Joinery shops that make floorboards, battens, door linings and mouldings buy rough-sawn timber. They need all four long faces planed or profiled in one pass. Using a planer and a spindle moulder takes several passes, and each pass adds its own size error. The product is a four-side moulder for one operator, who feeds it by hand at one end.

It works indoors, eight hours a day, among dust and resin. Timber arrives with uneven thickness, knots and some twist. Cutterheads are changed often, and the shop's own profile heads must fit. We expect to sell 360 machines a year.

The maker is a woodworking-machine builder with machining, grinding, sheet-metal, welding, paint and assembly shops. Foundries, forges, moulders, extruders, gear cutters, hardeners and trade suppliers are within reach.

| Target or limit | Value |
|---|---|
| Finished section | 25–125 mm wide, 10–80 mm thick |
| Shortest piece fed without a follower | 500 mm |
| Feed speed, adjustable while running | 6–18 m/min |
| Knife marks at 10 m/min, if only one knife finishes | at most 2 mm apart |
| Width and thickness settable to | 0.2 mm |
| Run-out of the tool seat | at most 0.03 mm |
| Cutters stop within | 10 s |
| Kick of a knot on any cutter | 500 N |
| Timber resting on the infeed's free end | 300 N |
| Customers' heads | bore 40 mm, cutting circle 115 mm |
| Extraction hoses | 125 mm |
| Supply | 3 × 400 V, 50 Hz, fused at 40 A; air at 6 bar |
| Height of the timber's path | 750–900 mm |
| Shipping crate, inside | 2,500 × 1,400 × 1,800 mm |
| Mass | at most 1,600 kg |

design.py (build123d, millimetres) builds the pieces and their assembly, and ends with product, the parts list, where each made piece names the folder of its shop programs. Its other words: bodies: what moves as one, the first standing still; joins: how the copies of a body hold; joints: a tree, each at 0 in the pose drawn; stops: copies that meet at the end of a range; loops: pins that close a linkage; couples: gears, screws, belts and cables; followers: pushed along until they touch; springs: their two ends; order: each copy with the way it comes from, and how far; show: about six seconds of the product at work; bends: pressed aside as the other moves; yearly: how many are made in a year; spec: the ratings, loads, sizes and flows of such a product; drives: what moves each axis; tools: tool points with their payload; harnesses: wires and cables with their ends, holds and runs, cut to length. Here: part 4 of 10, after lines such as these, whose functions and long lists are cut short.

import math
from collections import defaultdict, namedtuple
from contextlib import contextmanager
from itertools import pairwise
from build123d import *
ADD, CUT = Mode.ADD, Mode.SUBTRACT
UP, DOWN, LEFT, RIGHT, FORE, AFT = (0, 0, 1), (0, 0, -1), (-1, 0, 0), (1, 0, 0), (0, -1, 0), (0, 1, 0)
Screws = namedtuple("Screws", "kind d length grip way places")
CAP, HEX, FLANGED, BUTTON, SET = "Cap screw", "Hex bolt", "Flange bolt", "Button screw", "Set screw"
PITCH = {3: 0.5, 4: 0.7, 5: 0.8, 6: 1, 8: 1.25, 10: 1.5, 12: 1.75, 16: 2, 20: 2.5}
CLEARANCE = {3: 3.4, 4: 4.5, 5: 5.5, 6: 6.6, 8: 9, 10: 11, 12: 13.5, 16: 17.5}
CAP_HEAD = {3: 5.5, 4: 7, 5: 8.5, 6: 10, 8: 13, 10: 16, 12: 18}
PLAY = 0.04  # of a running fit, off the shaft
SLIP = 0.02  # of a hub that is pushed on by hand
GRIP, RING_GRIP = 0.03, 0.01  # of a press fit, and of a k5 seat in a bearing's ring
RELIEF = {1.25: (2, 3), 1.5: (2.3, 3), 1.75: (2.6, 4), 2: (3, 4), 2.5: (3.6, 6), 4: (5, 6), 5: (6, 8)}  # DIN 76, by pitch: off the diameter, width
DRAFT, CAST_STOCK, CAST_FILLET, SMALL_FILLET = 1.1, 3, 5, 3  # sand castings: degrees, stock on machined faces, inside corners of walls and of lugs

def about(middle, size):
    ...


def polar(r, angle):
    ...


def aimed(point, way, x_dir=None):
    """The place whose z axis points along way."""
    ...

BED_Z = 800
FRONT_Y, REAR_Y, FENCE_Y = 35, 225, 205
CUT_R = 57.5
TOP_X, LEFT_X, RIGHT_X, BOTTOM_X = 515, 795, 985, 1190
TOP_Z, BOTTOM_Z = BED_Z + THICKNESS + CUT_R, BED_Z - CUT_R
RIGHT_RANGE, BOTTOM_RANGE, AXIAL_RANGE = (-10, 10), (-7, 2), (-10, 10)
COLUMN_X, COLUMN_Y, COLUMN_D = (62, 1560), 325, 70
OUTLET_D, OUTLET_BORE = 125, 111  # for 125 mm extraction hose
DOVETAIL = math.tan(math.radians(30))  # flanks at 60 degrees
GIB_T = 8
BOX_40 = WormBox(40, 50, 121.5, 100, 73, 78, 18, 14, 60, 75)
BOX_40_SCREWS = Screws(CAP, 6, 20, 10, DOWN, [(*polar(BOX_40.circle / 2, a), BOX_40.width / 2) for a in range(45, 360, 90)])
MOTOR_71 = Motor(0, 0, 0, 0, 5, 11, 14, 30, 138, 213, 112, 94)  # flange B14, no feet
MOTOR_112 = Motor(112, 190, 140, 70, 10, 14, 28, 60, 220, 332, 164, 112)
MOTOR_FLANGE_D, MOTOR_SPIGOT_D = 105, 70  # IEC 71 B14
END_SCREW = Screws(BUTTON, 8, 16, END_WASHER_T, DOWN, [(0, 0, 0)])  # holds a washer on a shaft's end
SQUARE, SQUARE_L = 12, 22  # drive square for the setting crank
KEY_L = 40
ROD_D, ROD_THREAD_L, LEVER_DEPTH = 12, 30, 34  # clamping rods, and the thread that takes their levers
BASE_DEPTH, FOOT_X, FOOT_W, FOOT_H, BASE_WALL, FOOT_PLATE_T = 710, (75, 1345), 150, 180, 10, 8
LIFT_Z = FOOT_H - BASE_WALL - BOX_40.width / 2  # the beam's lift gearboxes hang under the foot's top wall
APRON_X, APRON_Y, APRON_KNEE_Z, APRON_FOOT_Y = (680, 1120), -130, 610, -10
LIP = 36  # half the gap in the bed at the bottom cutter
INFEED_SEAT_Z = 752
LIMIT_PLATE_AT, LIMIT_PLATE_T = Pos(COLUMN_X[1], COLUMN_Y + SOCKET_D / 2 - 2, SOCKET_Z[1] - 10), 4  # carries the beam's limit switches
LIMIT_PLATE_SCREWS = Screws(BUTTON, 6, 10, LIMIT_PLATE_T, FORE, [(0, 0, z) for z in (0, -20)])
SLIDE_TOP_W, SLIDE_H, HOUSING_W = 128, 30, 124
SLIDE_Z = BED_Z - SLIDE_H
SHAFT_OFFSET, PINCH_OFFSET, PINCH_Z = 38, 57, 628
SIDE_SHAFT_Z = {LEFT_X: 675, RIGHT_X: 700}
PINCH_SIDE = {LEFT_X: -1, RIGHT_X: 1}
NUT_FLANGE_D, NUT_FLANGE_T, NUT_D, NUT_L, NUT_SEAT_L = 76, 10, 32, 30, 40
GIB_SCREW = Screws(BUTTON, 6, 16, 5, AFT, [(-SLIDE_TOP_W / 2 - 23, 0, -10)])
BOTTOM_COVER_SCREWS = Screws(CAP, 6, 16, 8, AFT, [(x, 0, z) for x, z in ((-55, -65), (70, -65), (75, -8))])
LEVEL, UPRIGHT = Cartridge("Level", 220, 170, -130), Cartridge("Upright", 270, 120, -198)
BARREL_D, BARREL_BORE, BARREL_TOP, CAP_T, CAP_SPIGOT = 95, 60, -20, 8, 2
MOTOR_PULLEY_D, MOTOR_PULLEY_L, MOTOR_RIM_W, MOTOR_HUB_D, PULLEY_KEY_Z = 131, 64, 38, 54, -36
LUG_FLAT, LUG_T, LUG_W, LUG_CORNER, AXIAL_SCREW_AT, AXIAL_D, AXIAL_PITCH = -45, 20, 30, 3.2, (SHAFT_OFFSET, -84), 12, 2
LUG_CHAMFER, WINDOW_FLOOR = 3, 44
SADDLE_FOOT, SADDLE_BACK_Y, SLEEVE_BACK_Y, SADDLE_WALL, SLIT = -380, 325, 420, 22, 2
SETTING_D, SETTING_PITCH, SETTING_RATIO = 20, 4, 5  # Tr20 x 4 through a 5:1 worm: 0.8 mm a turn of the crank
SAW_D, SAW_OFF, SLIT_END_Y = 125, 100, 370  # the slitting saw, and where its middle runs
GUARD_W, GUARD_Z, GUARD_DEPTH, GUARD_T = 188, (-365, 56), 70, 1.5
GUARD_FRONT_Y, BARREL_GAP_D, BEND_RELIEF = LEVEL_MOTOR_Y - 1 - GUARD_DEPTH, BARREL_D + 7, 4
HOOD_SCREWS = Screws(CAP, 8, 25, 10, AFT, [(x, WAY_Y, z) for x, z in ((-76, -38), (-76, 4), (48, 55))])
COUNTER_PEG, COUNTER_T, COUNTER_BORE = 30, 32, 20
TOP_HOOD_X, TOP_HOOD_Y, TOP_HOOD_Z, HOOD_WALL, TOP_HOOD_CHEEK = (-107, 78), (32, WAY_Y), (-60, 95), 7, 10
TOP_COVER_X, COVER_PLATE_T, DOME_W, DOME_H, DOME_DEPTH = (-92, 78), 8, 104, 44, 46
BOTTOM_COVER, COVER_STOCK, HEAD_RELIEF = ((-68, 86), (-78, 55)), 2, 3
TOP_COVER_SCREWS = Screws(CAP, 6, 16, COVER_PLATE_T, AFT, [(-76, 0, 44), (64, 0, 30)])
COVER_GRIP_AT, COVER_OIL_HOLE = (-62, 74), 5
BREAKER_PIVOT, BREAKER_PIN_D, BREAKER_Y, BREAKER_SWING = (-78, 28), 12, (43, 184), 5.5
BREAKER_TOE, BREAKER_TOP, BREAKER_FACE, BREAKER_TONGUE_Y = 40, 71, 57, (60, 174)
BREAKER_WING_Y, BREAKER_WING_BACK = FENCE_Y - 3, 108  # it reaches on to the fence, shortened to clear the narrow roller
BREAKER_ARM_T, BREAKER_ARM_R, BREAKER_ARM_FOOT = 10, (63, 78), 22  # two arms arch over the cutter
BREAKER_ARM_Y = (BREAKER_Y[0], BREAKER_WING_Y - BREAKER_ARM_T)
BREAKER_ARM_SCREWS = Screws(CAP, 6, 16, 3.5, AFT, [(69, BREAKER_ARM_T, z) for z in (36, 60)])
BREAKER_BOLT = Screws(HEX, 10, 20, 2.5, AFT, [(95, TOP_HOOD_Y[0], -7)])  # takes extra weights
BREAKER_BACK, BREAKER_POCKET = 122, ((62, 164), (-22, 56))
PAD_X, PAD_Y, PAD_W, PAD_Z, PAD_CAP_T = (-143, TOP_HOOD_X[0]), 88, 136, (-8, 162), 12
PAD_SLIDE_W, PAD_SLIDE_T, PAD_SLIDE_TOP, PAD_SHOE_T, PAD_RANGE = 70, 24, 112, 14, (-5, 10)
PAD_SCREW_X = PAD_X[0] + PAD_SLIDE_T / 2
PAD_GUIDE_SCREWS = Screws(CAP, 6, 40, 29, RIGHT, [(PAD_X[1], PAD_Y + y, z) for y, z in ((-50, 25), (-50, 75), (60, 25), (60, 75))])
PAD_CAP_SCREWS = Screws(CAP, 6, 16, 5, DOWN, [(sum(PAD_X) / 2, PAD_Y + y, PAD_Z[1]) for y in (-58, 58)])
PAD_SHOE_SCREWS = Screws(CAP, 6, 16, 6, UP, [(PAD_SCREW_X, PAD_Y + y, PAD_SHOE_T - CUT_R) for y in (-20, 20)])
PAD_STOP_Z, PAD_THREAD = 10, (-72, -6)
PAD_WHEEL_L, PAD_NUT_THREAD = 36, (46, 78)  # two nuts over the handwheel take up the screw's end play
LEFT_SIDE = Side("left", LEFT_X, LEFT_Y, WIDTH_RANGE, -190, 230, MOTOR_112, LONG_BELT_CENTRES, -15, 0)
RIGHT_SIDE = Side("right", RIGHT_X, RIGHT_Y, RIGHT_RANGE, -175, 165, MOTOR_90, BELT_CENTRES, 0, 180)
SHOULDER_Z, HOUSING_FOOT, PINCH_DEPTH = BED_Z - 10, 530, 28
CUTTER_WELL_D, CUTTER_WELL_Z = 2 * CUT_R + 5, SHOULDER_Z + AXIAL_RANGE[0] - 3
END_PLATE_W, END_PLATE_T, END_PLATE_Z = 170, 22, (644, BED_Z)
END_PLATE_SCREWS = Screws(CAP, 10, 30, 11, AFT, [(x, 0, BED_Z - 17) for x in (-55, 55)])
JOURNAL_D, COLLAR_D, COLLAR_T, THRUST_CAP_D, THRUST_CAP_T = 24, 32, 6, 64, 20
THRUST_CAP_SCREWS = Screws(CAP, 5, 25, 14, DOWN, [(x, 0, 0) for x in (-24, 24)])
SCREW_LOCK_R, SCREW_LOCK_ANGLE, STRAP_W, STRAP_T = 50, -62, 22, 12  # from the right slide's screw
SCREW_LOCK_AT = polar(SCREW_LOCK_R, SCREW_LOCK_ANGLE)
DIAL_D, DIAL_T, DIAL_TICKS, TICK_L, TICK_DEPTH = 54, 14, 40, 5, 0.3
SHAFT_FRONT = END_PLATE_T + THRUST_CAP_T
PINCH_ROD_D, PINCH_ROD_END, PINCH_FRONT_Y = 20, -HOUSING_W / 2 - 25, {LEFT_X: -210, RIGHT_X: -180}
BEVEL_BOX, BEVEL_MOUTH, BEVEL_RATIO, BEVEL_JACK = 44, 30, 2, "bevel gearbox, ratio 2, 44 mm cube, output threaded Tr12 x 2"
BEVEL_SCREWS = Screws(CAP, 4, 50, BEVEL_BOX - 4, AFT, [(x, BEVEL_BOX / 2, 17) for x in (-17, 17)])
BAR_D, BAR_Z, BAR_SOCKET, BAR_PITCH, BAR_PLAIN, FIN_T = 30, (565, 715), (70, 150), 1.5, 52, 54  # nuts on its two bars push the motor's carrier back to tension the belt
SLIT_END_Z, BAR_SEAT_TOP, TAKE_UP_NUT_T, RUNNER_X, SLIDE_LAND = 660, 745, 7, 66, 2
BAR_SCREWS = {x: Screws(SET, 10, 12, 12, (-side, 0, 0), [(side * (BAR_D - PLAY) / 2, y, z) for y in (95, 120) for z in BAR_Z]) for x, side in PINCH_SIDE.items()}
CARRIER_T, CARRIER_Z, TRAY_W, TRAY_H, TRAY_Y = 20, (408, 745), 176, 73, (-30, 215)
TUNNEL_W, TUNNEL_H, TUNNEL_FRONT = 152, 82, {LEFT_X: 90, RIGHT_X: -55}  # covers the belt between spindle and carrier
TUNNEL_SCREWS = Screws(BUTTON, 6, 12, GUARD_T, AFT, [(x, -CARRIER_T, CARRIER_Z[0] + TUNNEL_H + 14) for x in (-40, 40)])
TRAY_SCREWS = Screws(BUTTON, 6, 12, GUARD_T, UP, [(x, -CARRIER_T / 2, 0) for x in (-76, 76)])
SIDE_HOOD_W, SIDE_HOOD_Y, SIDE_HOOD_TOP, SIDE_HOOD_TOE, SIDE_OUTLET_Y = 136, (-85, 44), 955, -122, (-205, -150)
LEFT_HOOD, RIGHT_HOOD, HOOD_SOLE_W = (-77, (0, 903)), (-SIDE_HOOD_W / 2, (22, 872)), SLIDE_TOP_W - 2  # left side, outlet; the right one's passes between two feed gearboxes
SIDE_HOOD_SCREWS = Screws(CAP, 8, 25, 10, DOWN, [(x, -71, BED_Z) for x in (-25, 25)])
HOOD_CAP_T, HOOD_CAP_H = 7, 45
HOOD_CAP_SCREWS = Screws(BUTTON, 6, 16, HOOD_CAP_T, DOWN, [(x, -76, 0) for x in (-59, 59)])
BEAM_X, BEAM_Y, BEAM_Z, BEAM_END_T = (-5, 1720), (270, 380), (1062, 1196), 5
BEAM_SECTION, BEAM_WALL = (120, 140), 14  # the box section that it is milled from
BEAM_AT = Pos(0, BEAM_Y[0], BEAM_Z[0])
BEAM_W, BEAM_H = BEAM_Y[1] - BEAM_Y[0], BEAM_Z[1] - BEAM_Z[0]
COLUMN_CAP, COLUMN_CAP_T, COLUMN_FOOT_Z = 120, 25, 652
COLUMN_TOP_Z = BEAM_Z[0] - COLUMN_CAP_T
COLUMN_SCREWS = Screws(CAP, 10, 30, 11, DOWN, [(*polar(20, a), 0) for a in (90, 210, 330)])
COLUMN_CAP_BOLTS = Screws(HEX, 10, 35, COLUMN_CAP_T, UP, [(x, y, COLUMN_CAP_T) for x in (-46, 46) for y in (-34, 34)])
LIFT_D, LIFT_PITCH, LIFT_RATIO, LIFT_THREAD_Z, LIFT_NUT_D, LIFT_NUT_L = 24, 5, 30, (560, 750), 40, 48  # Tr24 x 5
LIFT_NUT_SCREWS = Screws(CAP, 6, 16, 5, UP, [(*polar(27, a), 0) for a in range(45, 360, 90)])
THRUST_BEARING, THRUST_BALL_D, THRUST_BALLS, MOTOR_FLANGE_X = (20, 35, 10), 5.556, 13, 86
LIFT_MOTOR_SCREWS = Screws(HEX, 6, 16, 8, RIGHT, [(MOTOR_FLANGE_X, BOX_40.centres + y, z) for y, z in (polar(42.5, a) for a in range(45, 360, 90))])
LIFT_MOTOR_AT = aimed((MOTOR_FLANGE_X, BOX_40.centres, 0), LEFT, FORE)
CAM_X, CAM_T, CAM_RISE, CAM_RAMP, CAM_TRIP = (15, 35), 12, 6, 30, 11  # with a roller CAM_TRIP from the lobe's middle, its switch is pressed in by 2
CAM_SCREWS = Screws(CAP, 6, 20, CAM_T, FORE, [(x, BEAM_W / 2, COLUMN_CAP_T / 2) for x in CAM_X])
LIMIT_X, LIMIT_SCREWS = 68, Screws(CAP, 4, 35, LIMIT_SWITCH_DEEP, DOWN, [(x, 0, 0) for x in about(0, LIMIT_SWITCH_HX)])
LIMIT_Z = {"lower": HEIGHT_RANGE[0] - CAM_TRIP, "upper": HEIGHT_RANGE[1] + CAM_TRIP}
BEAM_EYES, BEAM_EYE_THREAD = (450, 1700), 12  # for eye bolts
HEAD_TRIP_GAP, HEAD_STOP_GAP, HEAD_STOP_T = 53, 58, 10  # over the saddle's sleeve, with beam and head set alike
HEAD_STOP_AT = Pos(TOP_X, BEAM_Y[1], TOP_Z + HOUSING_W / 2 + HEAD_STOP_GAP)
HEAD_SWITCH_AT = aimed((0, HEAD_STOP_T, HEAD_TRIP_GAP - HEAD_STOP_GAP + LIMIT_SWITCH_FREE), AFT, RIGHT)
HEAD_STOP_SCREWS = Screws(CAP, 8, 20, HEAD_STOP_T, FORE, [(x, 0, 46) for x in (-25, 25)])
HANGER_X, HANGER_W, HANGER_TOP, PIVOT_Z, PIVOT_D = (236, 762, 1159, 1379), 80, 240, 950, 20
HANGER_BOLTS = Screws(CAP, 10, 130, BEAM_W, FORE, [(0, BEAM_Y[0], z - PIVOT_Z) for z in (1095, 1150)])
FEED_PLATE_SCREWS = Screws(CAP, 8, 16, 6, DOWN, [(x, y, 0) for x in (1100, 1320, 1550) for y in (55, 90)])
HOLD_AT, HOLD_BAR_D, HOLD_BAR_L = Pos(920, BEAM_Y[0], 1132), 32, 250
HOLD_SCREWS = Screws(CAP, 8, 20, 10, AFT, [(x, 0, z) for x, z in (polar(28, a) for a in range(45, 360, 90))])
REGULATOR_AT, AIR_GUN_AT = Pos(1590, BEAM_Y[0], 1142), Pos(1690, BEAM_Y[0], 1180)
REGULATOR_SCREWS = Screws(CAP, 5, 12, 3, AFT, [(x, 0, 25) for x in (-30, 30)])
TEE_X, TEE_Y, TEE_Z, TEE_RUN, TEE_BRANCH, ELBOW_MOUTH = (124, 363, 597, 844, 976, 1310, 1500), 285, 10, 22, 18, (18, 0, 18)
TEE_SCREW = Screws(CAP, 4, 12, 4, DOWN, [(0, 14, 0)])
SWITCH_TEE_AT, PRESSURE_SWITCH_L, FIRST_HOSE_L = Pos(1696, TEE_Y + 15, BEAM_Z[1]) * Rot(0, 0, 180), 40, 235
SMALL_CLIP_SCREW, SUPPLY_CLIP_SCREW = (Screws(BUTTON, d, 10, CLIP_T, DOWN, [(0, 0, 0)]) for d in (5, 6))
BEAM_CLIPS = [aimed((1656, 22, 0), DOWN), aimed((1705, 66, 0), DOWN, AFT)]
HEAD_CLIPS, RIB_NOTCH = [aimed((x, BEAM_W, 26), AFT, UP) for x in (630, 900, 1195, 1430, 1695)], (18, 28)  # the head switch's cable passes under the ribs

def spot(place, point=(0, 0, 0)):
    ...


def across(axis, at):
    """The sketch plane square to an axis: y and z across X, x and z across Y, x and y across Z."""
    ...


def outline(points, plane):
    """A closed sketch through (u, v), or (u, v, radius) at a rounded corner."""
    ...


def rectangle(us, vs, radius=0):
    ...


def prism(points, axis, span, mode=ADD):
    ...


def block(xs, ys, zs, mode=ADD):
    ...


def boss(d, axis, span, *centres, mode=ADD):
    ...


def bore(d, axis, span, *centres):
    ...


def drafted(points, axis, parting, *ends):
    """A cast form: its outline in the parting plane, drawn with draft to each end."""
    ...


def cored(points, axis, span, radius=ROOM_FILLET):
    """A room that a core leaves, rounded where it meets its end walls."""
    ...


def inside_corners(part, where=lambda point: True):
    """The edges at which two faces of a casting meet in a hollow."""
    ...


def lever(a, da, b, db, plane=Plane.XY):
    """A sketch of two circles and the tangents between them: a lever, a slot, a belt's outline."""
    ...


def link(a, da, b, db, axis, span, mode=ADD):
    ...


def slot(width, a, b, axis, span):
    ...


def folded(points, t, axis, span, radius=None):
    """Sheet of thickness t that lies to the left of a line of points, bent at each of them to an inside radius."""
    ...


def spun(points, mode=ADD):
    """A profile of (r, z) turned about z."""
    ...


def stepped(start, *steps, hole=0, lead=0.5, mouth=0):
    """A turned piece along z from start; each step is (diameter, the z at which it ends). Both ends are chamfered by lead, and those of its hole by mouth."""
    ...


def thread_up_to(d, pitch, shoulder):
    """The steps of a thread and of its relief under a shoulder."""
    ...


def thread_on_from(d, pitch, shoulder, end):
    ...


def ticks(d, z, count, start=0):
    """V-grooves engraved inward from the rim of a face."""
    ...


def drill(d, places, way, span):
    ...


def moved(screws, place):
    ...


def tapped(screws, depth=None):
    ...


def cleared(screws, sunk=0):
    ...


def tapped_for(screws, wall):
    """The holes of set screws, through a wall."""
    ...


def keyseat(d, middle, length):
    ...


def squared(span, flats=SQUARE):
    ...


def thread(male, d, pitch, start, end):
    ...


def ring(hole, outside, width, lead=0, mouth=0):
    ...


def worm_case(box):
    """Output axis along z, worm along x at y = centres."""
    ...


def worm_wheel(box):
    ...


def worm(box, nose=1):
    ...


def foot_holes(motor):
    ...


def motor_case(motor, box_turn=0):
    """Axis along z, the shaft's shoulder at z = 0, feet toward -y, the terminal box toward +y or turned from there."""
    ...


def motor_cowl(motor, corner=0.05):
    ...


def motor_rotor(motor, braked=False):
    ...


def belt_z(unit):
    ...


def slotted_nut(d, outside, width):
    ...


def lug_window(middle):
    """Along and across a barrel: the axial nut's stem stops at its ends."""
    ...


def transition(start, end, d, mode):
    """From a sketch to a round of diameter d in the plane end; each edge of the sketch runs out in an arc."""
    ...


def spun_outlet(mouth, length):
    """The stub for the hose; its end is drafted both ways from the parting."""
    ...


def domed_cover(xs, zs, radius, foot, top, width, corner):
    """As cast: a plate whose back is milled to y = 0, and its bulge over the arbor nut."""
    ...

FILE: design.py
def top_cover_form():
    return domed_cover(TOP_COVER_X, TOP_HOOD_Z, 7, TOP_HOOD_Z[0] + 4, DOME_H, DOME_W, DOME_W / 2 - 4)


def make_top_cover():
    with BuildPart() as cover:
        add(top_cover_form())
        split(bisect_by=Plane.XZ)
        cleared(TOP_COVER_SCREWS)
        bore(CLEARANCE[8], "Y", (-COVER_PLATE_T, 0), COVER_GRIP_AT)
        bore(COVER_OIL_HOLE, "Y", (-COVER_PLATE_T, 0), BREAKER_PIVOT)
    return cover.part


def make_cover_grip():
    with BuildPart() as grip:
        spun([(0, -16), (4, -16), (4, 0), (12, 0), (12, 5), (9, 8), (11, 50, 4), (0, 50)])
    return grip.part


def bottom_cover_form():
    return domed_cover(*BOTTOM_COVER, 3, -52, 51, 126, 6)


def table_relief():
    """Keeps the bottom cover clear of the infeed table."""
    return rectangle((LIP - 8, BOTTOM_COVER[0][1] + 10), (INFEED_SEAT_Z - BOTTOM_Z, BOTTOM_COVER[1][1] + 10), 8)


def head_relief():
    """Keeps the bottom cover 3 mm off the cutterhead at the end of its axial setting"""
    return lever((0, BOTTOM_RANGE[0]), CUTTER_WELL_D, (0, BOTTOM_RANGE[1]), CUTTER_WELL_D, Plane.XZ)


def make_bottom_cover():
    with BuildPart() as cover:
        add(bottom_cover_form())
        split(bisect_by=Plane.XZ)
        prism(table_relief(), "Y", (-1, 0), CUT)
        extrude(head_relief(), HEAD_RELIEF, dir=FORE, mode=CUT)
        cleared(BOTTOM_COVER_SCREWS)
    return cover.part


def breaker_section(back):
    """Its sole runs out in a ramp of 21 degrees."""
    sole, heel = -CUT_R - CAST_STOCK - 1, 72
    throat = [(*polar(CUT_R + 8, angle), CUT_R) for angle in (0, -28)]
    return [(BREAKER_TOE, sole), (heel, sole, 40), (back, sole + (back - heel) * math.tan(math.radians(21)), 6), (back, BREAKER_TOP, 10), (BREAKER_FACE, BREAKER_TOP), (BREAKER_FACE, 30, 30), *throat, (BREAKER_TOE, -52)]


def chip_breaker_form():
    """As cast, without its core. The mould parts across its middle."""
    parting = sum(BREAKER_Y) / 2
    with BuildPart() as form:
        drafted(breaker_section(BREAKER_BACK), "Y", parting, TOP_HOOD_Y[0] - CAST_STOCK, BREAKER_WING_Y + CAST_STOCK)
        prism([(BREAKER_BACK + 5, BREAKER_Y[1]), (BREAKER_WING_BACK, BREAKER_Y[1], SMALL_FILLET), (BREAKER_WING_BACK - 1, FENCE_Y + 5), (BREAKER_BACK + 5, FENCE_Y + 5)], "Z", about(0, 200), CUT)
        drafted([(64, 67), (51, 85, 2), (44, 85, 2), (59, 56)], "Y", parting, *BREAKER_TONGUE_Y)  # leads the chips into the hood's throat
    return form.part


def chip_breaker_casting(form):
    with BuildPart() as casting:
        add(form)
        cored(rectangle(*BREAKER_POCKET, 12), "X", (88, BREAKER_BACK + 10))
    return casting.part


def breaker_step():
    """Milled off its front end; the foot of the wall that is left rests on the hood's edge."""
    low, high, edge = -CUT_R - 20, TOP_HOOD_Z[1], TOP_HOOD_X[1]
    return [(0, low), (edge, low), (edge, 10), (edge + 9, high), (0, high)]


def breaker_arm_seat():
    return rectangle((30, TOP_HOOD_X[1] - 1), (BREAKER_ARM_FOOT - 10, BREAKER_TOP + 12), 9)


def breaker_arm_screws():
    """The front arm's heads are sunk, to clear the hood's cheek."""
    rear = Screws(CAP, 6, 20, BREAKER_ARM_T, FORE, [(x, BREAKER_ARM_Y[1], z) for x, _, z in BREAKER_ARM_SCREWS.places])
    return moved(BREAKER_ARM_SCREWS, Pos(0, BREAKER_ARM_Y[0], 0)), rear


def make_chip_breaker():
    """Its weight presses the toe on the timber, and it rises on an arc that leads away from the knives."""
    with BuildPart() as breaker:
        add(chip_breaker_casting(chip_breaker_form()))
        block((0, BREAKER_BACK), (TOP_HOOD_Y[0], BREAKER_WING_Y), (-CUT_R, TOP_HOOD_Z[1]), Mode.INTERSECT)
        prism(breaker_step(), "Y", (TOP_HOOD_Y[0], BREAKER_Y[0]), CUT)
        for y, screws in zip(BREAKER_ARM_Y, breaker_arm_screws()):
            prism(breaker_arm_seat(), "Y", (y, y + BREAKER_ARM_T), CUT)
            tapped(screws)
        tapped(BREAKER_BOLT)
    return breaker.part


def make_breaker_arm():
    (inside, outside), ys, end = BREAKER_ARM_R, (0, BREAKER_ARM_T), TOP_HOOD_X[1] - 1
    with BuildPart() as arm:
        boss(2 * outside, "Y", ys)
        block(about(0, 2 * outside), ys, (-outside, BREAKER_ARM_FOOT), CUT)
        prism([(0, BREAKER_ARM_FOOT), (end, BREAKER_ARM_FOOT), (end, BREAKER_TOP, 3), (0, BREAKER_TOP)], "Y", ys)
        link(BREAKER_PIVOT, 2 * BREAKER_PIN_D + 2, polar(inside + 7, 120), 14, "Y", ys)
        bore(2 * inside, "Y", ys)
        bore(BREAKER_PIN_D, "Y", ys, BREAKER_PIVOT)
        bore(CAP_HEAD[HOOD_SCREWS.d] + 1, "Y", ys, HOOD_SCREWS.places[-1][::2])  # a screw of the hood passes here
        cleared(BREAKER_ARM_SCREWS, sunk=BREAKER_ARM_T)
    return arm.part


def make_breaker_spacer():
    return ring(BREAKER_PIN_D + 0.2, 19, TOP_HOOD_Y[1] - TOP_HOOD_CHEEK - BREAKER_WING_Y - 1)


def make_breaker_pin():
    return ring(0, BREAKER_PIN_D - PLAY, TOP_HOOD_Y[1] - TOP_HOOD_Y[0], 0.5)


def pad_section(play=0):
    (y0, y1), x1, flare = about(PAD_Y + 4, PAD_SLIDE_W + 2 * play), PAD_X[0] + PAD_SLIDE_T + play, (PAD_SLIDE_T + play) * DOVETAIL
    return [(PAD_X[0], y0), (x1, y0 - flare), (x1, y1 + flare), (PAD_X[0], y1)]


def make_pad_guide():
    with BuildPart() as guide:
        block(PAD_X, about(PAD_Y, PAD_W), PAD_Z)
        prism(pad_section(PLAY), "Z", PAD_Z, CUT)
        cleared(PAD_GUIDE_SCREWS, sunk=7)
        tapped(PAD_CAP_SCREWS)
        bore(6, "X", PAD_X, (PAD_Y, PAD_STOP_Z))
    return guide.part


def make_pad_cap():
    with BuildPart() as cap:
        prism(rectangle(PAD_X, about(PAD_Y, PAD_W), 3), "Z", (PAD_Z[1], PAD_Z[1] + PAD_CAP_T))
        bore(12, "Z", (PAD_Z[1], PAD_Z[1] + PAD_CAP_T), (PAD_SCREW_X, PAD_Y))
        cleared(PAD_CAP_SCREWS, sunk=7)
    return cap.part


def make_pad_slide():
    back = PAD_X[0] + PAD_SLIDE_T
    with BuildPart() as slide:
        prism(pad_section(), "Z", (PAD_SHOE_T - CUT_R, PAD_SLIDE_TOP))
        bore(12, "Z", (PAD_SLIDE_TOP - 38, PAD_SLIDE_TOP), (PAD_SCREW_X, PAD_Y))
        slot(8, (PAD_Y, PAD_STOP_Z - PAD_RANGE[1] + 1), (PAD_Y, PAD_STOP_Z - PAD_RANGE[0] - 1), "X", (back - 6, back))  # for the stop pin
        tapped(PAD_SHOE_SCREWS)
    return slide.part


def shoe_section():
    """Its nose rises to lead the timber in."""
    top = PAD_SHOE_T - CUT_R
    return [(PAD_X[0] + 2, -CUT_R), (-58, -CUT_R), (-41, 3 - CUT_R), (-41, 5 - CUT_R), (-50, top), (PAD_X[0] + 2, top)]


def make_pad_shoe():
    with BuildPart() as shoe:
        prism(shoe_section(), "Y", (48, FENCE_Y - 3))
        cleared(PAD_SHOE_SCREWS, sunk=8)
    return shoe.part


def make_pad_screw():
    """z = 0 is the underside of the pad's cap."""
    shoulder = PAD_NUT_THREAD[0] - RELIEF[PITCH[12]][1]
    with BuildPart() as screw:
        stepped(PAD_THREAD[0], *thread_up_to(12, PITCH[12], PAD_THREAD[1]), (20, 0), (12 - PLAY, shoulder), *thread_on_from(12, PITCH[12], shoulder, PAD_NUT_THREAD[1]), lead=1)
    return screw.part


def make_pad_handwheel():
    with BuildPart() as wheel:
        stepped(0, (24, 28), (70, PAD_WHEEL_L), hole=12, lead=1.5)
        bore(18, "Z", (28, PAD_WHEEL_L), *[polar(37, a) for a in range(0, 360, 60)])
        bore(6, "X", (0, 12), (0, 12))
    return wheel.part


# ---- Side heads


def side_slide_form(side):
    """As cast, without its core. The mould parts along the slide, through the spindle."""
    half, front, top, (low, high) = HOUSING_W / 2, -HOUSING_W / 2 - CAST_STOCK - 1, BED_Z + CAST_STOCK + 1, front_pad(side)
    pad = [(2 - half, high + 6, CAST_FILLET), (front, high), (front, low), (2 - half, low - 6, CAST_FILLET)]
    with BuildPart() as form:
        drafted([(2 - half, HOUSING_FOOT), (half, HOUSING_FOOT), (half, SLIDE_Z + 10), (2 - half, SLIDE_Z + 10), *pad], "X", 0, -half, half)  # the barrel's housing
        fillet(form.edges().filter_by(Axis.Z).filter_by(lambda edge: abs(edge.center().X) > 1 and edge.center().Y > 0), 25)
        drafted(rectangle((0, BAR_SOCKET[1] + CAST_STOCK), (HOUSING_FOOT, SLIDE_Z + 10)), "X", 0, *about(0, FIN_T))  # the fin that takes the motor's bars
        fillet(inside_corners(form.part), CAST_FILLET)
        drafted([(front, PINCH_Z - 17), (34, PINCH_Z - 17, 8), (34, PINCH_Z + 17, 8), (front, PINCH_Z + 17)], "X", 0, PINCH_SIDE[side.x] * (PINCH_OFFSET + 16))  # pinch lug
        fillet(inside_corners(form.part), SMALL_FILLET)
        drafted(rectangle((side.plate_y - side.y - CAST_STOCK - 1, side.tail), (SLIDE_Z - CAST_STOCK - 1, top)), "X", 0, *about(0, SLIDE_TOP_W + 2 * (SLIDE_H * DOVETAIL + CAST_STOCK)))
        fillet(inside_corners(form.part, lambda p: p.Z > BAR_SEAT_TOP), SMALL_FILLET)
        for way in (-1, 1):
            extrude(outline(rectangle((half + 16, BAR_SOCKET[1] - 20), (BAR_Z[0] + 34, BAR_Z[1] - 34), 15), Plane.YZ), FIN_T / 2, dir=(way, 0, 0), taper=-3, mode=CUT)
    return form.part


def side_slide_casting(form):
    with BuildPart() as casting:
        add(form)
        bore(BARREL_D - 2 * CAST_STOCK, "Z", (HOUSING_FOOT, BED_Z + 10))
    return casting.part


def slide_window():
    return rectangle(*lug_window(SHOULDER_Z + UPRIGHT.lug)[::-1], LUG_CORNER)


def front_pad(side):
    """The seat of the pinch rod and the bevel gearbox"""
    return PINCH_Z - 22, SIDE_SHAFT_Z[side.x] + BEVEL_BOX / 2 + 3


def slide_flanks():
    """What is milled away on each side of a slide: its flank, a land at the edge, and the face that it runs on."""
    half, land = SLIDE_TOP_W / 2, SLIDE_TOP_W / 2 + (SLIDE_H - SLIDE_LAND) * DOVETAIL
    right = [(half, BED_Z), (land, SLIDE_Z + SLIDE_LAND), (land, SLIDE_Z), (RUNNER_X, SLIDE_Z), (RUNNER_X, SLIDE_Z - 10), (half + 30, SLIDE_Z - 10), (half + 30, BED_Z)]
    return right, [(-x, z) for x, z in right]


def side_slide(side):
    """A sling passes through its bore."""
    half, lug, front, xs = HOUSING_W / 2, PINCH_SIDE[side.x], side.plate_y - side.y, about(0, 200)
    with BuildPart() as slide:
        add(side_slide_casting(side_slide_form(side)))
        block(xs, (front, side.tail + 10), (HOUSING_FOOT, BED_Z), Mode.INTERSECT)
        block(xs, (front, -half), (HOUSING_FOOT, BAR_SEAT_TOP), CUT)
        block(xs, (BAR_SOCKET[1], BAR_SOCKET[1] + 10), (HOUSING_FOOT, BAR_SEAT_TOP), CUT)
        for flank in slide_flanks():
            prism(flank, "Y", (front, side.tail), CUT)
        bore(BARREL_D, "Z", (HOUSING_FOOT, BED_Z))
        bore(CUTTER_WELL_D, "Z", (CUTTER_WELL_Z, BED_Z))
        slot(SAW_D, (lug * SAW_OFF, HOUSING_FOOT), (lug * SAW_OFF, SLIT_END_Z), "Y", about(0, SLIT))
        prism(slide_window(), "Y", (-half, -WINDOW_FLOOR), CUT)
        bore(CLEARANCE[12], "Y", (-half, 0), (lug * PINCH_OFFSET, PINCH_Z))
        bore(12, "Y", (0, PINCH_DEPTH), (lug * PINCH_OFFSET, PINCH_Z))
        bore(BAR_D, "Y", BAR_SOCKET, *[(0, at) for at in BAR_Z])
        tapped_for(BAR_SCREWS[side.x], 14)
        for screws in slide_screws(side):
            tapped(screws)
    return slide.part


def slide_screws(side):
    return moved(END_PLATE_SCREWS, Pos(0, side.plate_y - side.y, 0)), moved(BEVEL_SCREWS, Pos(*AXIAL_SCREW_AT, SIDE_SHAFT_Z[side.x])), moved(SIDE_HOOD_SCREWS, Rot(0, 0, side.hood_turn))


def pinch_thread(side):
    return [thread(False, 12, PITCH[12], *[(PINCH_SIDE[side.x] * PINCH_OFFSET, y, PINCH_Z) for y in (SLIT / 2, PINCH_DEPTH)])]


def make_left_slide():
    return side_slide(LEFT_SIDE)


def make_right_slide():
    return side_slide(RIGHT_SIDE)


def make_slide_gib():
    """Ground to fit; its head is screwed to the apron."""
    x, flare = -SLIDE_TOP_W / 2 - PLAY, SLIDE_H * DOVETAIL
    with BuildPart() as gib:
        prism([(x, 0), (x - GIB_T, 0), (x - GIB_T - flare, -SLIDE_H), (x - flare, -SLIDE_H)], "Y", (0, REAR_Y - APRON_Y))
        prism([(x, 0), (x - 32, 0), (x - 32, -SLIDE_H), (x - flare, -SLIDE_H)], "Y", (-GIB_SCREW.grip, 0))
        cleared(GIB_SCREW)
    return gib.part


def thrust_cap_places(side):
    """On the end plate, whose back lies in y = 0: the cross screw's, then the axial shaft's."""
    return [aimed((x, -END_PLATE_T, SIDE_SHAFT_Z[side.x]), FORE) for x in (-SHAFT_OFFSET, SHAFT_OFFSET)]


def end_plate(side):
    (x0, x1), (z0, z1), z = about(0, END_PLATE_W), END_PLATE_Z, SIDE_SHAFT_Z[side.x]
    prism([(x0, z0, 6), (x1, z0, 6), (x1, z1, 22), (x0, z1, 22)], "Y", (-END_PLATE_T, 0))
    bore(JOURNAL_D, "Y", (-END_PLATE_T, 0), (-SHAFT_OFFSET, z), (SHAFT_OFFSET, z))
    bore(COLLAR_D + 1, "Y", (-END_PLATE_T, COLLAR_T + 0.05 - END_PLATE_T), (-SHAFT_OFFSET, z), (SHAFT_OFFSET, z))
    cleared(END_PLATE_SCREWS, sunk=11)
    for place in thrust_cap_places(side):
        tapped(moved(THRUST_CAP_SCREWS, place))


def make_left_end_plate():
    with BuildPart() as plate:
        end_plate(LEFT_SIDE)
    return plate.part


def make_right_end_plate():
    with BuildPart() as plate:
        end_plate(RIGHT_SIDE)
        bore(12, "Y", (-END_PLATE_T, 0), (SCREW_LOCK_AT[0] - SHAFT_OFFSET, SCREW_LOCK_AT[1] + SIDE_SHAFT_Z[RIGHT_X]))
    return plate.part


def make_legend_plate():
    with BuildPart() as plate:
        prism(rectangle(about(0, 150), about(0, 34), 2), "Z", (0, 0.8))
    return plate.part


def make_thrust_cap():
    with BuildPart() as cap:
        stepped(0, (THRUST_CAP_D, THRUST_CAP_T), hole=COUNTER_BORE, lead=1, mouth=0.5)
        cleared(THRUST_CAP_SCREWS, sunk=6)
        ticks(THRUST_CAP_D, THRUST_CAP_T, 1, 90)  # the dial's index
    return cap.part


def make_counter_cap():
    with BuildPart() as cap:
        link((0, 0), THRUST_CAP_D, (0, COUNTER_PEG - 14), THRUST_CAP_D - 8, "Z", (0, THRUST_CAP_T))
        bore(COUNTER_BORE, "Z", (0, THRUST_CAP_T))
        bore(6, "Z", (THRUST_CAP_T - 8, THRUST_CAP_T), (0, COUNTER_PEG))
        cleared(THRUST_CAP_SCREWS, sunk=6)
    return cap.part


def make_lock_strap():
    """Along x from the screw's axis. The lever draws it down: its heel bears on the end plate, and its toe pinches the screw's collar."""
    toe, heel, half = (COUNTER_BORE / 2 + 0.5, COLLAR_D / 2 - 1.5), SCREW_LOCK_R + 8, STRAP_W / 2
    with BuildPart() as strap:
        prism([(toe[0], -5), (toe[1], -5, 5), (toe[1] + 8, -half), (heel + 6, -half, 8), (heel + 6, half, 8), (toe[1] + 8, half), (toe[1], 5, 5), (toe[0], 5)], "Z", (0, STRAP_T))
        block((toe[1], heel), (-half, half), (0, 1), CUT)
        bore(CLEARANCE[12], "Z", (0, STRAP_T), (SCREW_LOCK_R, 0))
    return strap.part


def make_locking_cap():
    """The lock strap lies in a groove of its back."""
    with BuildPart() as cap:
        add(make_thrust_cap())
        slot(STRAP_W + 0.5, (0, 0), SCREW_LOCK_AT, "Z", (0, STRAP_T + 0.5))
    return cap.part

def cross_thread(side):
    """Along the screw, which points to the operator from the back of the end plate: its end, and its shoulder."""
    return side.plate_y - APRON_Y - NUT_L + side.span[0], side.plate_y - APRON_Y + NUT_FLANGE_T + side.span[1]


def setting_shaft_front(length):
    """Journal, thrust collar, the seat of a counter or dial, and the end for the square."""
    return (JOURNAL_D - PLAY, END_PLATE_T - COLLAR_T), (COLLAR_D, END_PLATE_T), (COUNTER_BORE - PLAY, SHAFT_FRONT + length), (16, SHAFT_FRONT + length + SQUARE_L)


def cross_screw(side):
    (end, shoulder), seat = cross_thread(side), COUNTER_T + 12
    with BuildPart() as screw:
        stepped(end, *thread_up_to(SETTING_D, SETTING_PITCH, shoulder), *setting_shaft_front(seat), lead=1)
        squared((SHAFT_FRONT + seat + 2, SHAFT_FRONT + seat + SQUARE_L))
        tapped(moved(END_SCREW, aimed((0, 0, end), DOWN)))
    return screw.part


def make_left_cross_screw():
    return cross_screw(LEFT_SIDE)


def make_right_cross_screw():
    return cross_screw(RIGHT_SIDE)


def axial_shaft(side):
    mouth, seat = side.plate_y - side.y - AXIAL_SCREW_AT[1] + BEVEL_MOUTH, DIAL_T + 2
    with BuildPart() as shaft:
        stepped(mouth - 10, (14, mouth + 6), (PINCH_ROD_D, 0), *setting_shaft_front(seat))
        squared((mouth - 10, mouth + 2), 8)
        squared((SHAFT_FRONT + seat + 2, SHAFT_FRONT + seat + SQUARE_L))
    return shaft.part


def make_left_axial_shaft():
    return axial_shaft(LEFT_SIDE)


def make_right_axial_shaft():
    return axial_shaft(RIGHT_SIDE)


def make_dial():
    with BuildPart() as dial:
        stepped(0, (DIAL_D, DIAL_T), hole=COUNTER_BORE, mouth=0.5)
        ticks(DIAL_D, DIAL_T, DIAL_TICKS)
        bore(6, "X", (0, DIAL_D / 2), (0, DIAL_T / 2))
    return dial.part


def pinch_rod(side):
    """z = 0 is its shoulder on the barrel's housing."""
    end = side.y - HOUSING_W / 2 - PINCH_FRONT_Y[side.x]
    with BuildPart() as rod:
        stepped(PINCH_ROD_END, (ROD_D, 0), (PINCH_ROD_D, end), lead=1)
        bore(ROD_D, "Z", (end - LEVER_DEPTH, end))
    return rod.part


def make_left_pinch_rod():
    return pinch_rod(LEFT_SIDE)


def make_right_pinch_rod():
    return pinch_rod(RIGHT_SIDE)


def bevel_hub(end):
    """The profile of a bevel gear's journal and thrust collar, along z from the middle of its box."""
    return [(7, 17), (10, 17), (10, 20), (7, 20), (7, end), (0, end)]


def make_bevel_jack_case():
    with BuildPart() as case:
        Box(BEVEL_BOX, BEVEL_BOX, BEVEL_BOX)
        bore(29, "Z", (-10.5, 0))
        for way in (FORE, DOWN):
            drill(20.2, [(0, 0, 0)], way, (16.95, 20.05))
            drill(14.1, [(0, 0, 0)], way, (8, BEVEL_BOX / 2))
        cleared(BEVEL_SCREWS, sunk=4)
    return case.part


def make_bevel_jack_pinion():
    with BuildPart() as pinion:
        spun([(0, 10.5), (5, 10.5), (7, 14.5), *bevel_hub(BEVEL_MOUTH)])
        block(about(0, 8.05), about(0, 8.05), (BEVEL_MOUTH - 12, BEVEL_MOUTH), CUT)
    return pinion.part


def make_bevel_jack_screw():
    with BuildPart() as screw:
        spun([(0, 5.5), (10, 5.5), (14, 7.5), (14, 10), (7, 10), *bevel_hub(BEVEL_BOX / 2)])
        stepped(BEVEL_BOX / 2 - 1, (AXIAL_D, 128))
    return screw.part


def side_motor_at(side):
    """Shaft down, feet toward the spindle."""
    return aimed((side.motor_x, math.sqrt(side.centres ** 2 - side.motor_x ** 2), SHOULDER_Z + belt_z(UPRIGHT) + MOTOR_RIM_W / 2), DOWN, LEFT)


def carrier_y(side):
    return spot(side_motor_at(side))[1] - side.motor.height


def carrier_screws():
    return Screws(CAP, 12, 30, 7, FORE, [(0, -CARRIER_T, z) for z in BAR_Z])


def motor_carrier(side):
    """The motor's face lies in y = 0; its two legs straddle the belt and carry the tray."""
    half, leg, (z0, z1) = side.motor.across / 2 + 16, TRAY_W / 2 - 4, CARRIER_Z
    right = [(leg - 16, z0), (leg, z0), (leg, z0 + 80), (half, z0 + 110), (half, z1, 12)]
    with BuildPart() as carrier:
        points = [(leg - 16, z0 + 80, 10), *right, *[(-p[0], *p[1:]) for p in right[::-1]], (16 - leg, z0 + 80, 10)]
        prism([(p[0] + side.motor_x, *p[1:]) for p in points], "Y", (-CARRIER_T, 0))
        bore(CLEARANCE[side.motor.bolt], "Y", (-CARRIER_T, 0), *[spot(side_motor_at(side), hole)[::2] for hole in foot_holes(side.motor)])
        cleared(carrier_screws(), sunk=13)
        tapped(moved(TRAY_SCREWS, Pos(side.motor_x, 0, z0)))
        tapped(TUNNEL_SCREWS)
    return carrier.part


def make_left_motor_carrier():
    return motor_carrier(LEFT_SIDE)


def make_right_motor_carrier():
    return motor_carrier(RIGHT_SIDE)


def bar_length(side):
    return round(carrier_y(side)) - CARRIER_T - BAR_SOCKET[0] - 10


def make_take_up_nut():
    return slotted_nut(BAR_D, 45, TAKE_UP_NUT_T)


def carrier_bar(side):
    with BuildPart() as bar:
        stepped(0, *thread_up_to(BAR_D, BAR_PITCH, bar_length(side) - BAR_PLAIN), (BAR_D - PLAY, bar_length(side)), lead=1)
        bore(12, "Z", (0, 27))
    return bar.part


def make_left_carrier_bar():
    return carrier_bar(LEFT_SIDE)


def make_right_carrier_bar():
    return carrier_bar(RIGHT_SIDE)


def belt_tray(side):
    """Origin on the carrier's face, under the motor's axis. Its tongue is the floor of the belt's cover."""
    (x0, x1), (y0, y1) = about(0, TRAY_W), TRAY_Y
    with BuildPart() as tray:
        folded([(x0, TRAY_H), (x0, -GUARD_T), (x1, -GUARD_T), (x1, TRAY_H)], GUARD_T, "Y", (y0, y1 - BEND_RELIEF))
        folded([(y0 - BEND_RELIEF, -GUARD_T), (y1, -GUARD_T), (y1, TRAY_H)], GUARD_T, "X", (x0 + BEND_RELIEF, x1 - BEND_RELIEF))
        prism(rectangle(about(-side.motor_x, TUNNEL_W), (TUNNEL_FRONT[side.x] - carrier_y(side), y0 - BEND_RELIEF)), "Z", (-GUARD_T, 0))
        cleared(TRAY_SCREWS)
    return tray.part


def make_left_belt_tray():
    return belt_tray(LEFT_SIDE)


def make_right_belt_tray():
    return belt_tray(RIGHT_SIDE)


def make_tray_lid():
    with BuildPart() as lid:
        prism(rectangle(about(0, TRAY_W), (1, TRAY_Y[1]), 2), "Z", (0, GUARD_T))
        slot(94, (0, 0), (0, MOTOR_112.height), "Z", (0, GUARD_T))  # round the motor's bearing housing
    return lid.part


def belt_cover(side):
    """Origin on the carrier's face, at the floor."""
    (x0, x1), foot, front = about(0, TUNNEL_W), CARRIER_Z[0], TUNNEL_FRONT[side.x] - carrier_y(side)
    with BuildPart() as cover:
        folded([(x1, foot + 1), (x1, foot + TUNNEL_H), (x0, foot + TUNNEL_H), (x0, foot + 1)], GUARD_T, "Y", (front, -CARRIER_T - BEND_RELIEF))
        folded([(-CARRIER_T - 10, foot + TUNNEL_H - GUARD_T), (-CARRIER_T, foot + TUNNEL_H - GUARD_T), (-CARRIER_T, foot + TUNNEL_H + 24)], GUARD_T, "X", about(0, 104))
        slot(BARREL_GAP_D, (0, -carrier_y(side)), (0, -carrier_y(side) - BARREL_D), "Z", (foot, foot + TUNNEL_H))
        cleared(TUNNEL_SCREWS)
    return cover.part


def make_left_belt_cover():
    return belt_cover(LEFT_SIDE)


def make_right_belt_cover():
    return belt_cover(RIGHT_SIDE)


def hood_planes(outlet):
    """A side hood's leaning front, from its toe, and the plane at which its outlet begins."""
    rise = Vector(0, SIDE_HOOD_Y[0] - SIDE_HOOD_TOE, SIDE_HOOD_TOP - BED_Z)
    return Plane((0, SIDE_HOOD_TOE, BED_Z), RIGHT, Vector(RIGHT).cross(rise)), rise.length, Plane((outlet[0], SIDE_OUTLET_Y[1], outlet[1]), RIGHT, FORE)


def side_hood_form(left, outlet):
    """As cast, without its core. The mould parts upright, through the outlet."""
    right, (face, height, mouth), stock = SIDE_HOOD_W / 2, hood_planes(outlet), CAST_STOCK + 1
    (_, toe, low), (_, brow, high) = (face.from_local_coords((0, v)) for v in (-stock, height + stock))
    with BuildPart() as form:
        drafted([(toe, low), (SIDE_HOOD_Y[1], low), (SIDE_HOOD_Y[1], high), (brow, high)], "X", outlet[0], left, right)
        transition(outline([(outlet[0], 2), (right - 0.5, 4, 5), (right - 0.5, height - 3, 5), (outlet[0], height - 1), (left + 0.5, height - 3, 5), (left + 0.5, 4, 5)], face.offset(-2)), mouth, OUTLET_D, ADD)
        spun_outlet(mouth, SIDE_OUTLET_Y[1] - SIDE_OUTLET_Y[0])
    return form.part


def side_hood_casting(form, outlet):
    (face, height, mouth), inner, (front, back) = hood_planes(outlet), CUT_R + 4.5, SIDE_HOOD_Y
    throat = outline(rectangle(about(0, 2 * inner - 4), (13, height - 14), 8), face.offset(-2))
    with BuildPart() as casting:
        add(form)
        transition(throat, mouth, OUTLET_BORE, CUT)
        extrude(throat, 80, dir=AFT, mode=CUT)
        bore(OUTLET_BORE, "Y", (SIDE_OUTLET_Y[0] - 5, SIDE_OUTLET_Y[1]), outlet)
        prism(rectangle((-inner, inner), (-inner, back + 20), 12), "Z", (BED_Z - 10, BED_Z + SIDE_HOOD_SCREWS.grip), CUT)
        prism([(-inner, back), (-inner, -55, 10), (-40, front + 6, 10), (40, front + 6, 10), (inner, -55, 10), (inner, back)], "Z", (BED_Z + SIDE_HOOD_SCREWS.grip, SIDE_HOOD_TOP + 10), CUT)
    return casting.part


def side_hood(left, outlet):
    """Open toward the timber (+y); its front leans back and flows into the round outlet."""
    xs, ys = (left, SIDE_HOOD_W / 2), (SIDE_HOOD_TOE - 5, SIDE_HOOD_Y[1])
    with BuildPart() as hood:
        add(side_hood_casting(side_hood_form(left, outlet), outlet))
        block(xs, ys, (BED_Z - 10, BED_Z), CUT)
        block(xs, (SIDE_HOOD_Y[0] - 1, ys[1]), (SIDE_HOOD_TOP, SIDE_HOOD_TOP + 10), CUT)
        for edge, sole in zip(xs, about(0, HOOD_SOLE_W)):
            block((edge, sole), ys, (BED_Z, BED_Z + 1), CUT)  # clear of the apron
        cleared(SIDE_HOOD_SCREWS)
        tapped(moved(HOOD_CAP_SCREWS, Pos(0, 0, SIDE_HOOD_TOP)))
    return hood.part


def make_left_hood():
    return side_hood(*LEFT_HOOD)


def make_right_hood():
    return side_hood(*RIGHT_HOOD)


def hood_cap_form():
    def level(inset, z):
        return outline(rectangle(about(0, SIDE_HOOD_W - 2 * inset), (SIDE_HOOD_Y[0] + inset + 10, SIDE_HOOD_Y[1] - inset + 8 + (z - HOOD_CAP_T) / 4), 10), across("Z", z))
    with BuildPart() as form:
        drafted(rectangle(about(0, SIDE_HOOD_W), SIDE_HOOD_Y, 6), "Z", -COVER_STOCK, HOOD_CAP_T)
        loft([level(12, HOOD_CAP_T), level(27, HOOD_CAP_H)])
        fillet(form.edges().group_by(Axis.Z)[-1], 5)
        fillet(inside_corners(form.part), 3)
        loft([level(15, -COVER_STOCK), level(31, HOOD_CAP_H - 6)], mode=CUT)
        fillet(inside_corners(form.part), 3)
    return form.part


def make_hood_cap():
    with BuildPart() as cap:
        add(hood_cap_form())
        split(bisect_by=Plane.XY)
        cleared(HOOD_CAP_SCREWS)
    return cap.part


# ---- Columns and beam lift


def make_column():
    length = COLUMN_TOP_Z - COLUMN_FOOT_Z
    with BuildPart() as column:
        stepped(0, (COLUMN_D - PLAY, length), lead=1)
        spun([(0, 0), (LIFT_NUT_D / 2 + 0.5, 0), (LIFT_NUT_D / 2, 0.5), (LIFT_NUT_D / 2, LIFT_NUT_L + 2), (0, LIFT_NUT_L + 2)], CUT)
        bore(LIFT_D + 6, "Z", (0, 160))
        tapped(LIFT_NUT_SCREWS)
        tapped(moved(COLUMN_SCREWS, Pos(0, 0, length)))
    return column.part


def make_column_cap():
    with BuildPart() as cap:
        prism(rectangle(about(0, COLUMN_CAP), about(0, BEAM_W), 3), "Z", (0, COLUMN_CAP_T))
        cleared(COLUMN_SCREWS, sunk=14)
        cleared(COLUMN_CAP_BOLTS)
        tapped(CAM_SCREWS)
    return cap.part


def make_lift_nut():
    with BuildPart() as nut:
        stepped(-12, (COLUMN_D - 2, 0), (LIFT_NUT_D - PLAY, LIFT_NUT_L), hole=LIFT_D)
        cleared(LIFT_NUT_SCREWS, sunk=7)
    return nut.part


def make_lift_screw():
    seat, shank = FOOT_H + THRUST_BEARING[2] - LIFT_Z, LIFT_THREAD_Z[0] - RELIEF[LIFT_PITCH][1] - LIFT_Z
    with BuildPart() as screw:
        stepped(-BOX_40.hub / 2, (BOX_40.bore - SLIP, BOX_40.hub / 2), (THRUST_BEARING[0] + RING_GRIP, seat), (THRUST_BEARING[1], seat + 10), (LIFT_D, shank), *thread_on_from(LIFT_D, LIFT_PITCH, shank, LIFT_THREAD_Z[1] - LIFT_Z))
        keyseat(BOX_40.bore, 0, KEY_L)
        tapped(moved(END_SCREW, aimed((0, 0, -BOX_40.hub / 2), DOWN)))
    return screw.part


def thrust_washer(hole, outside):
    with BuildPart() as washer:
        stepped(0, (outside, (THRUST_BEARING[2] - 0.55 * THRUST_BALL_D) / 2), hole=hole, lead=0)
        with Locations((0, 0, THRUST_BEARING[2] / 2 + 0.02 * THRUST_BALL_D - 0.02)):
            Torus(sum(THRUST_BEARING[:2]) / 4, 0.52 * THRUST_BALL_D, mode=CUT)
    return washer.part


def make_thrust_bearing_balls():
    mean = sum(THRUST_BEARING[:2]) / 4
    with BuildPart() as balls:
        spun(rectangle(about(mean, 1.16 * THRUST_BALL_D), about(0, 0.35 * THRUST_BALL_D)))  # cage
        with PolarLocations(mean, THRUST_BALLS):
            Sphere(THRUST_BALL_D / 2)
    return balls.part


def make_thrust_bearing_seat():
    return thrust_washer(THRUST_BEARING[0] + 1, THRUST_BEARING[1])


def make_thrust_bearing_race():
    return thrust_washer(THRUST_BEARING[0], THRUST_BEARING[1] - 0.2)


def make_lift_gearbox_case():
    with BuildPart() as case:
        worm_case(BOX_40)
        tapped(BOX_40_SCREWS)
    return case.part


def make_lift_gearbox_wheel():
    return worm_wheel(BOX_40)


def make_lift_gearbox_worm():
    with BuildPart() as part:
        add(worm(BOX_40))
        boss(BOX_40.worm_bore + 8, "Z", (-BOX_40.length / 2, -25))  # its bore is blind
    return part.part


def make_lift_drive_case():
    with BuildPart() as case:
        worm_case(BOX_40)
        boss(40, "X", (BOX_40.length / 2, MOTOR_FLANGE_X), (BOX_40.centres, 0))
        boss(MOTOR_FLANGE_D, "X", (MOTOR_FLANGE_X - LIFT_MOTOR_SCREWS.grip, MOTOR_FLANGE_X), (BOX_40.centres, 0))
        bore(25, "X", (BOX_40.length / 2, MOTOR_FLANGE_X), (BOX_40.centres, 0))
        bore(MOTOR_SPIGOT_D, "X", (MOTOR_FLANGE_X - 3, MOTOR_FLANGE_X), (BOX_40.centres, 0))
        tapped(BOX_40_SCREWS)
        cleared(LIFT_MOTOR_SCREWS)
    return case.part


def make_lift_drive_wheel():
    return worm_wheel(BOX_40)


def make_lift_drive_worm():
    return worm(BOX_40, 32)


def make_lift_motor_case():
    with BuildPart() as case:
        motor_case(MOTOR_71)
        tapped(lift_motor_screws())
    return case.part


def make_lift_motor_cowl():
    return motor_cowl(MOTOR_71)


def make_lift_motor_shaft():
    return motor_rotor(MOTOR_71)


def limit_switch_at(z):
    """On its plate, with the plunger toward the cam."""
    return aimed((LIMIT_X, LIMIT_PLATE_T, z), AFT, DOWN)


def make_limit_plate():
    with BuildPart() as plate:
        prism(rectangle((-12, LIMIT_X + 20), (LIMIT_Z["lower"] - 20, LIMIT_Z["upper"] + 20), 6), "Y", (0, LIMIT_PLATE_T))
        cleared(LIMIT_PLATE_SCREWS)
        for z in LIMIT_Z.values():
            tapped(moved(LIMIT_SCREWS, limit_switch_at(z)))
    return plate.part


def make_limit_cam():
    """Origin as the column cap's. Its lobe runs between the two switches."""
    (x0, x1), lobe, ramp = CAM_X, spot(LIMIT_PLATE_AT)[2] - COLUMN_TOP_Z, CAM_RISE / math.tan(math.radians(CAM_RAMP))
    head = [(x1, -10), (x1 + 10, 0), (x1 + 10, COLUMN_CAP_T, 4), (x0 - 10, COLUMN_CAP_T, 4), (x0 - 10, 0), (x0, -10)]
    with BuildPart() as cam:
        prism([*head, (x0, lobe - 6 - ramp, 4), (x1, lobe - 6 - ramp), (x1 + CAM_RISE, lobe - 6, 4), (x1 + CAM_RISE, lobe + 6, 4), (x1, lobe + 6 + ramp, 6)], "Y", (BEAM_W / 2, BEAM_W / 2 + CAM_T))
        cleared(CAM_SCREWS)
    return cam.part


def make_head_stop():
    half = [(16, 0, 3), (36, 30, 6), (36, 60, 6)]
    with BuildPart() as stop:
        prism([*half, *[(-x, *rest) for x, *rest in half[::-1]]], "Y", (0, HEAD_STOP_T))
        cleared(HEAD_STOP_SCREWS)
        tapped(moved(LIMIT_SCREWS, HEAD_SWITCH_AT), HEAD_STOP_T)
    return stop.part


def lift_motor_screws():
    return moved(LIFT_MOTOR_SCREWS, LIFT_MOTOR_AT.inverse())


def make_lift_shaft():
    span = COLUMN_X[1] - COLUMN_X[0]
    with BuildPart() as shaft:
        stepped(-25, (BOX_40.worm_bore - PLAY, span + MOTOR_FLANGE_X - MOTOR_71.shaft_length - 0.1))
        for z in (0, span):
            keyseat(BOX_40.worm_bore, z, 40)
    return shaft.part


# ---- Feed beam: its pieces have their origin on the tube's lower front edge


def on_beam(screws, place):
    return moved(screws, BEAM_AT.inverse() * place)


def make_beam_tube():
    with BuildPart() as tube:
        prism(rectangle((0, BEAM_W), (0, BEAM_H)), "X", BEAM_X)
        prism(rectangle(*[about(size / 2, rolled - 2 * BEAM_WALL) for size, rolled in zip((BEAM_W, BEAM_H), BEAM_SECTION)]), "X", BEAM_X, CUT)
        for x in HANGER_X:
            cleared(on_beam(HANGER_BOLTS, Pos(x, 0, PIVOT_Z)))
        for screws in (*[on_beam(COLUMN_CAP_BOLTS, Pos(x, COLUMN_Y, COLUMN_TOP_Z)) for x in COLUMN_X], *[on_beam(TEE_SCREW, Pos(x, TEE_Y, BEAM_Z[1])) for x in TEE_X],
                       moved(FEED_PLATE_SCREWS, Pos(0, 0, BEAM_H)), on_beam(HOLD_SCREWS, HOLD_AT), on_beam(REGULATOR_SCREWS, REGULATOR_AT),
                       *[moved(SMALL_CLIP_SCREW, place) for place in (*BEAM_CLIPS, *HEAD_CLIPS)], on_beam(HEAD_STOP_SCREWS, HEAD_STOP_AT), on_beam(TEE_SCREW, SWITCH_TEE_AT)):
            tapped(screws, BEAM_WALL)
        drill(8, [spot(BEAM_AT.inverse() * AIR_GUN_AT)], AFT, (0, BEAM_WALL))
        bore(BEAM_EYE_THREAD, "Z", (BEAM_H - BEAM_WALL, BEAM_H), *[(x, BEAM_W / 2) for x in BEAM_EYES])
    return tube.part
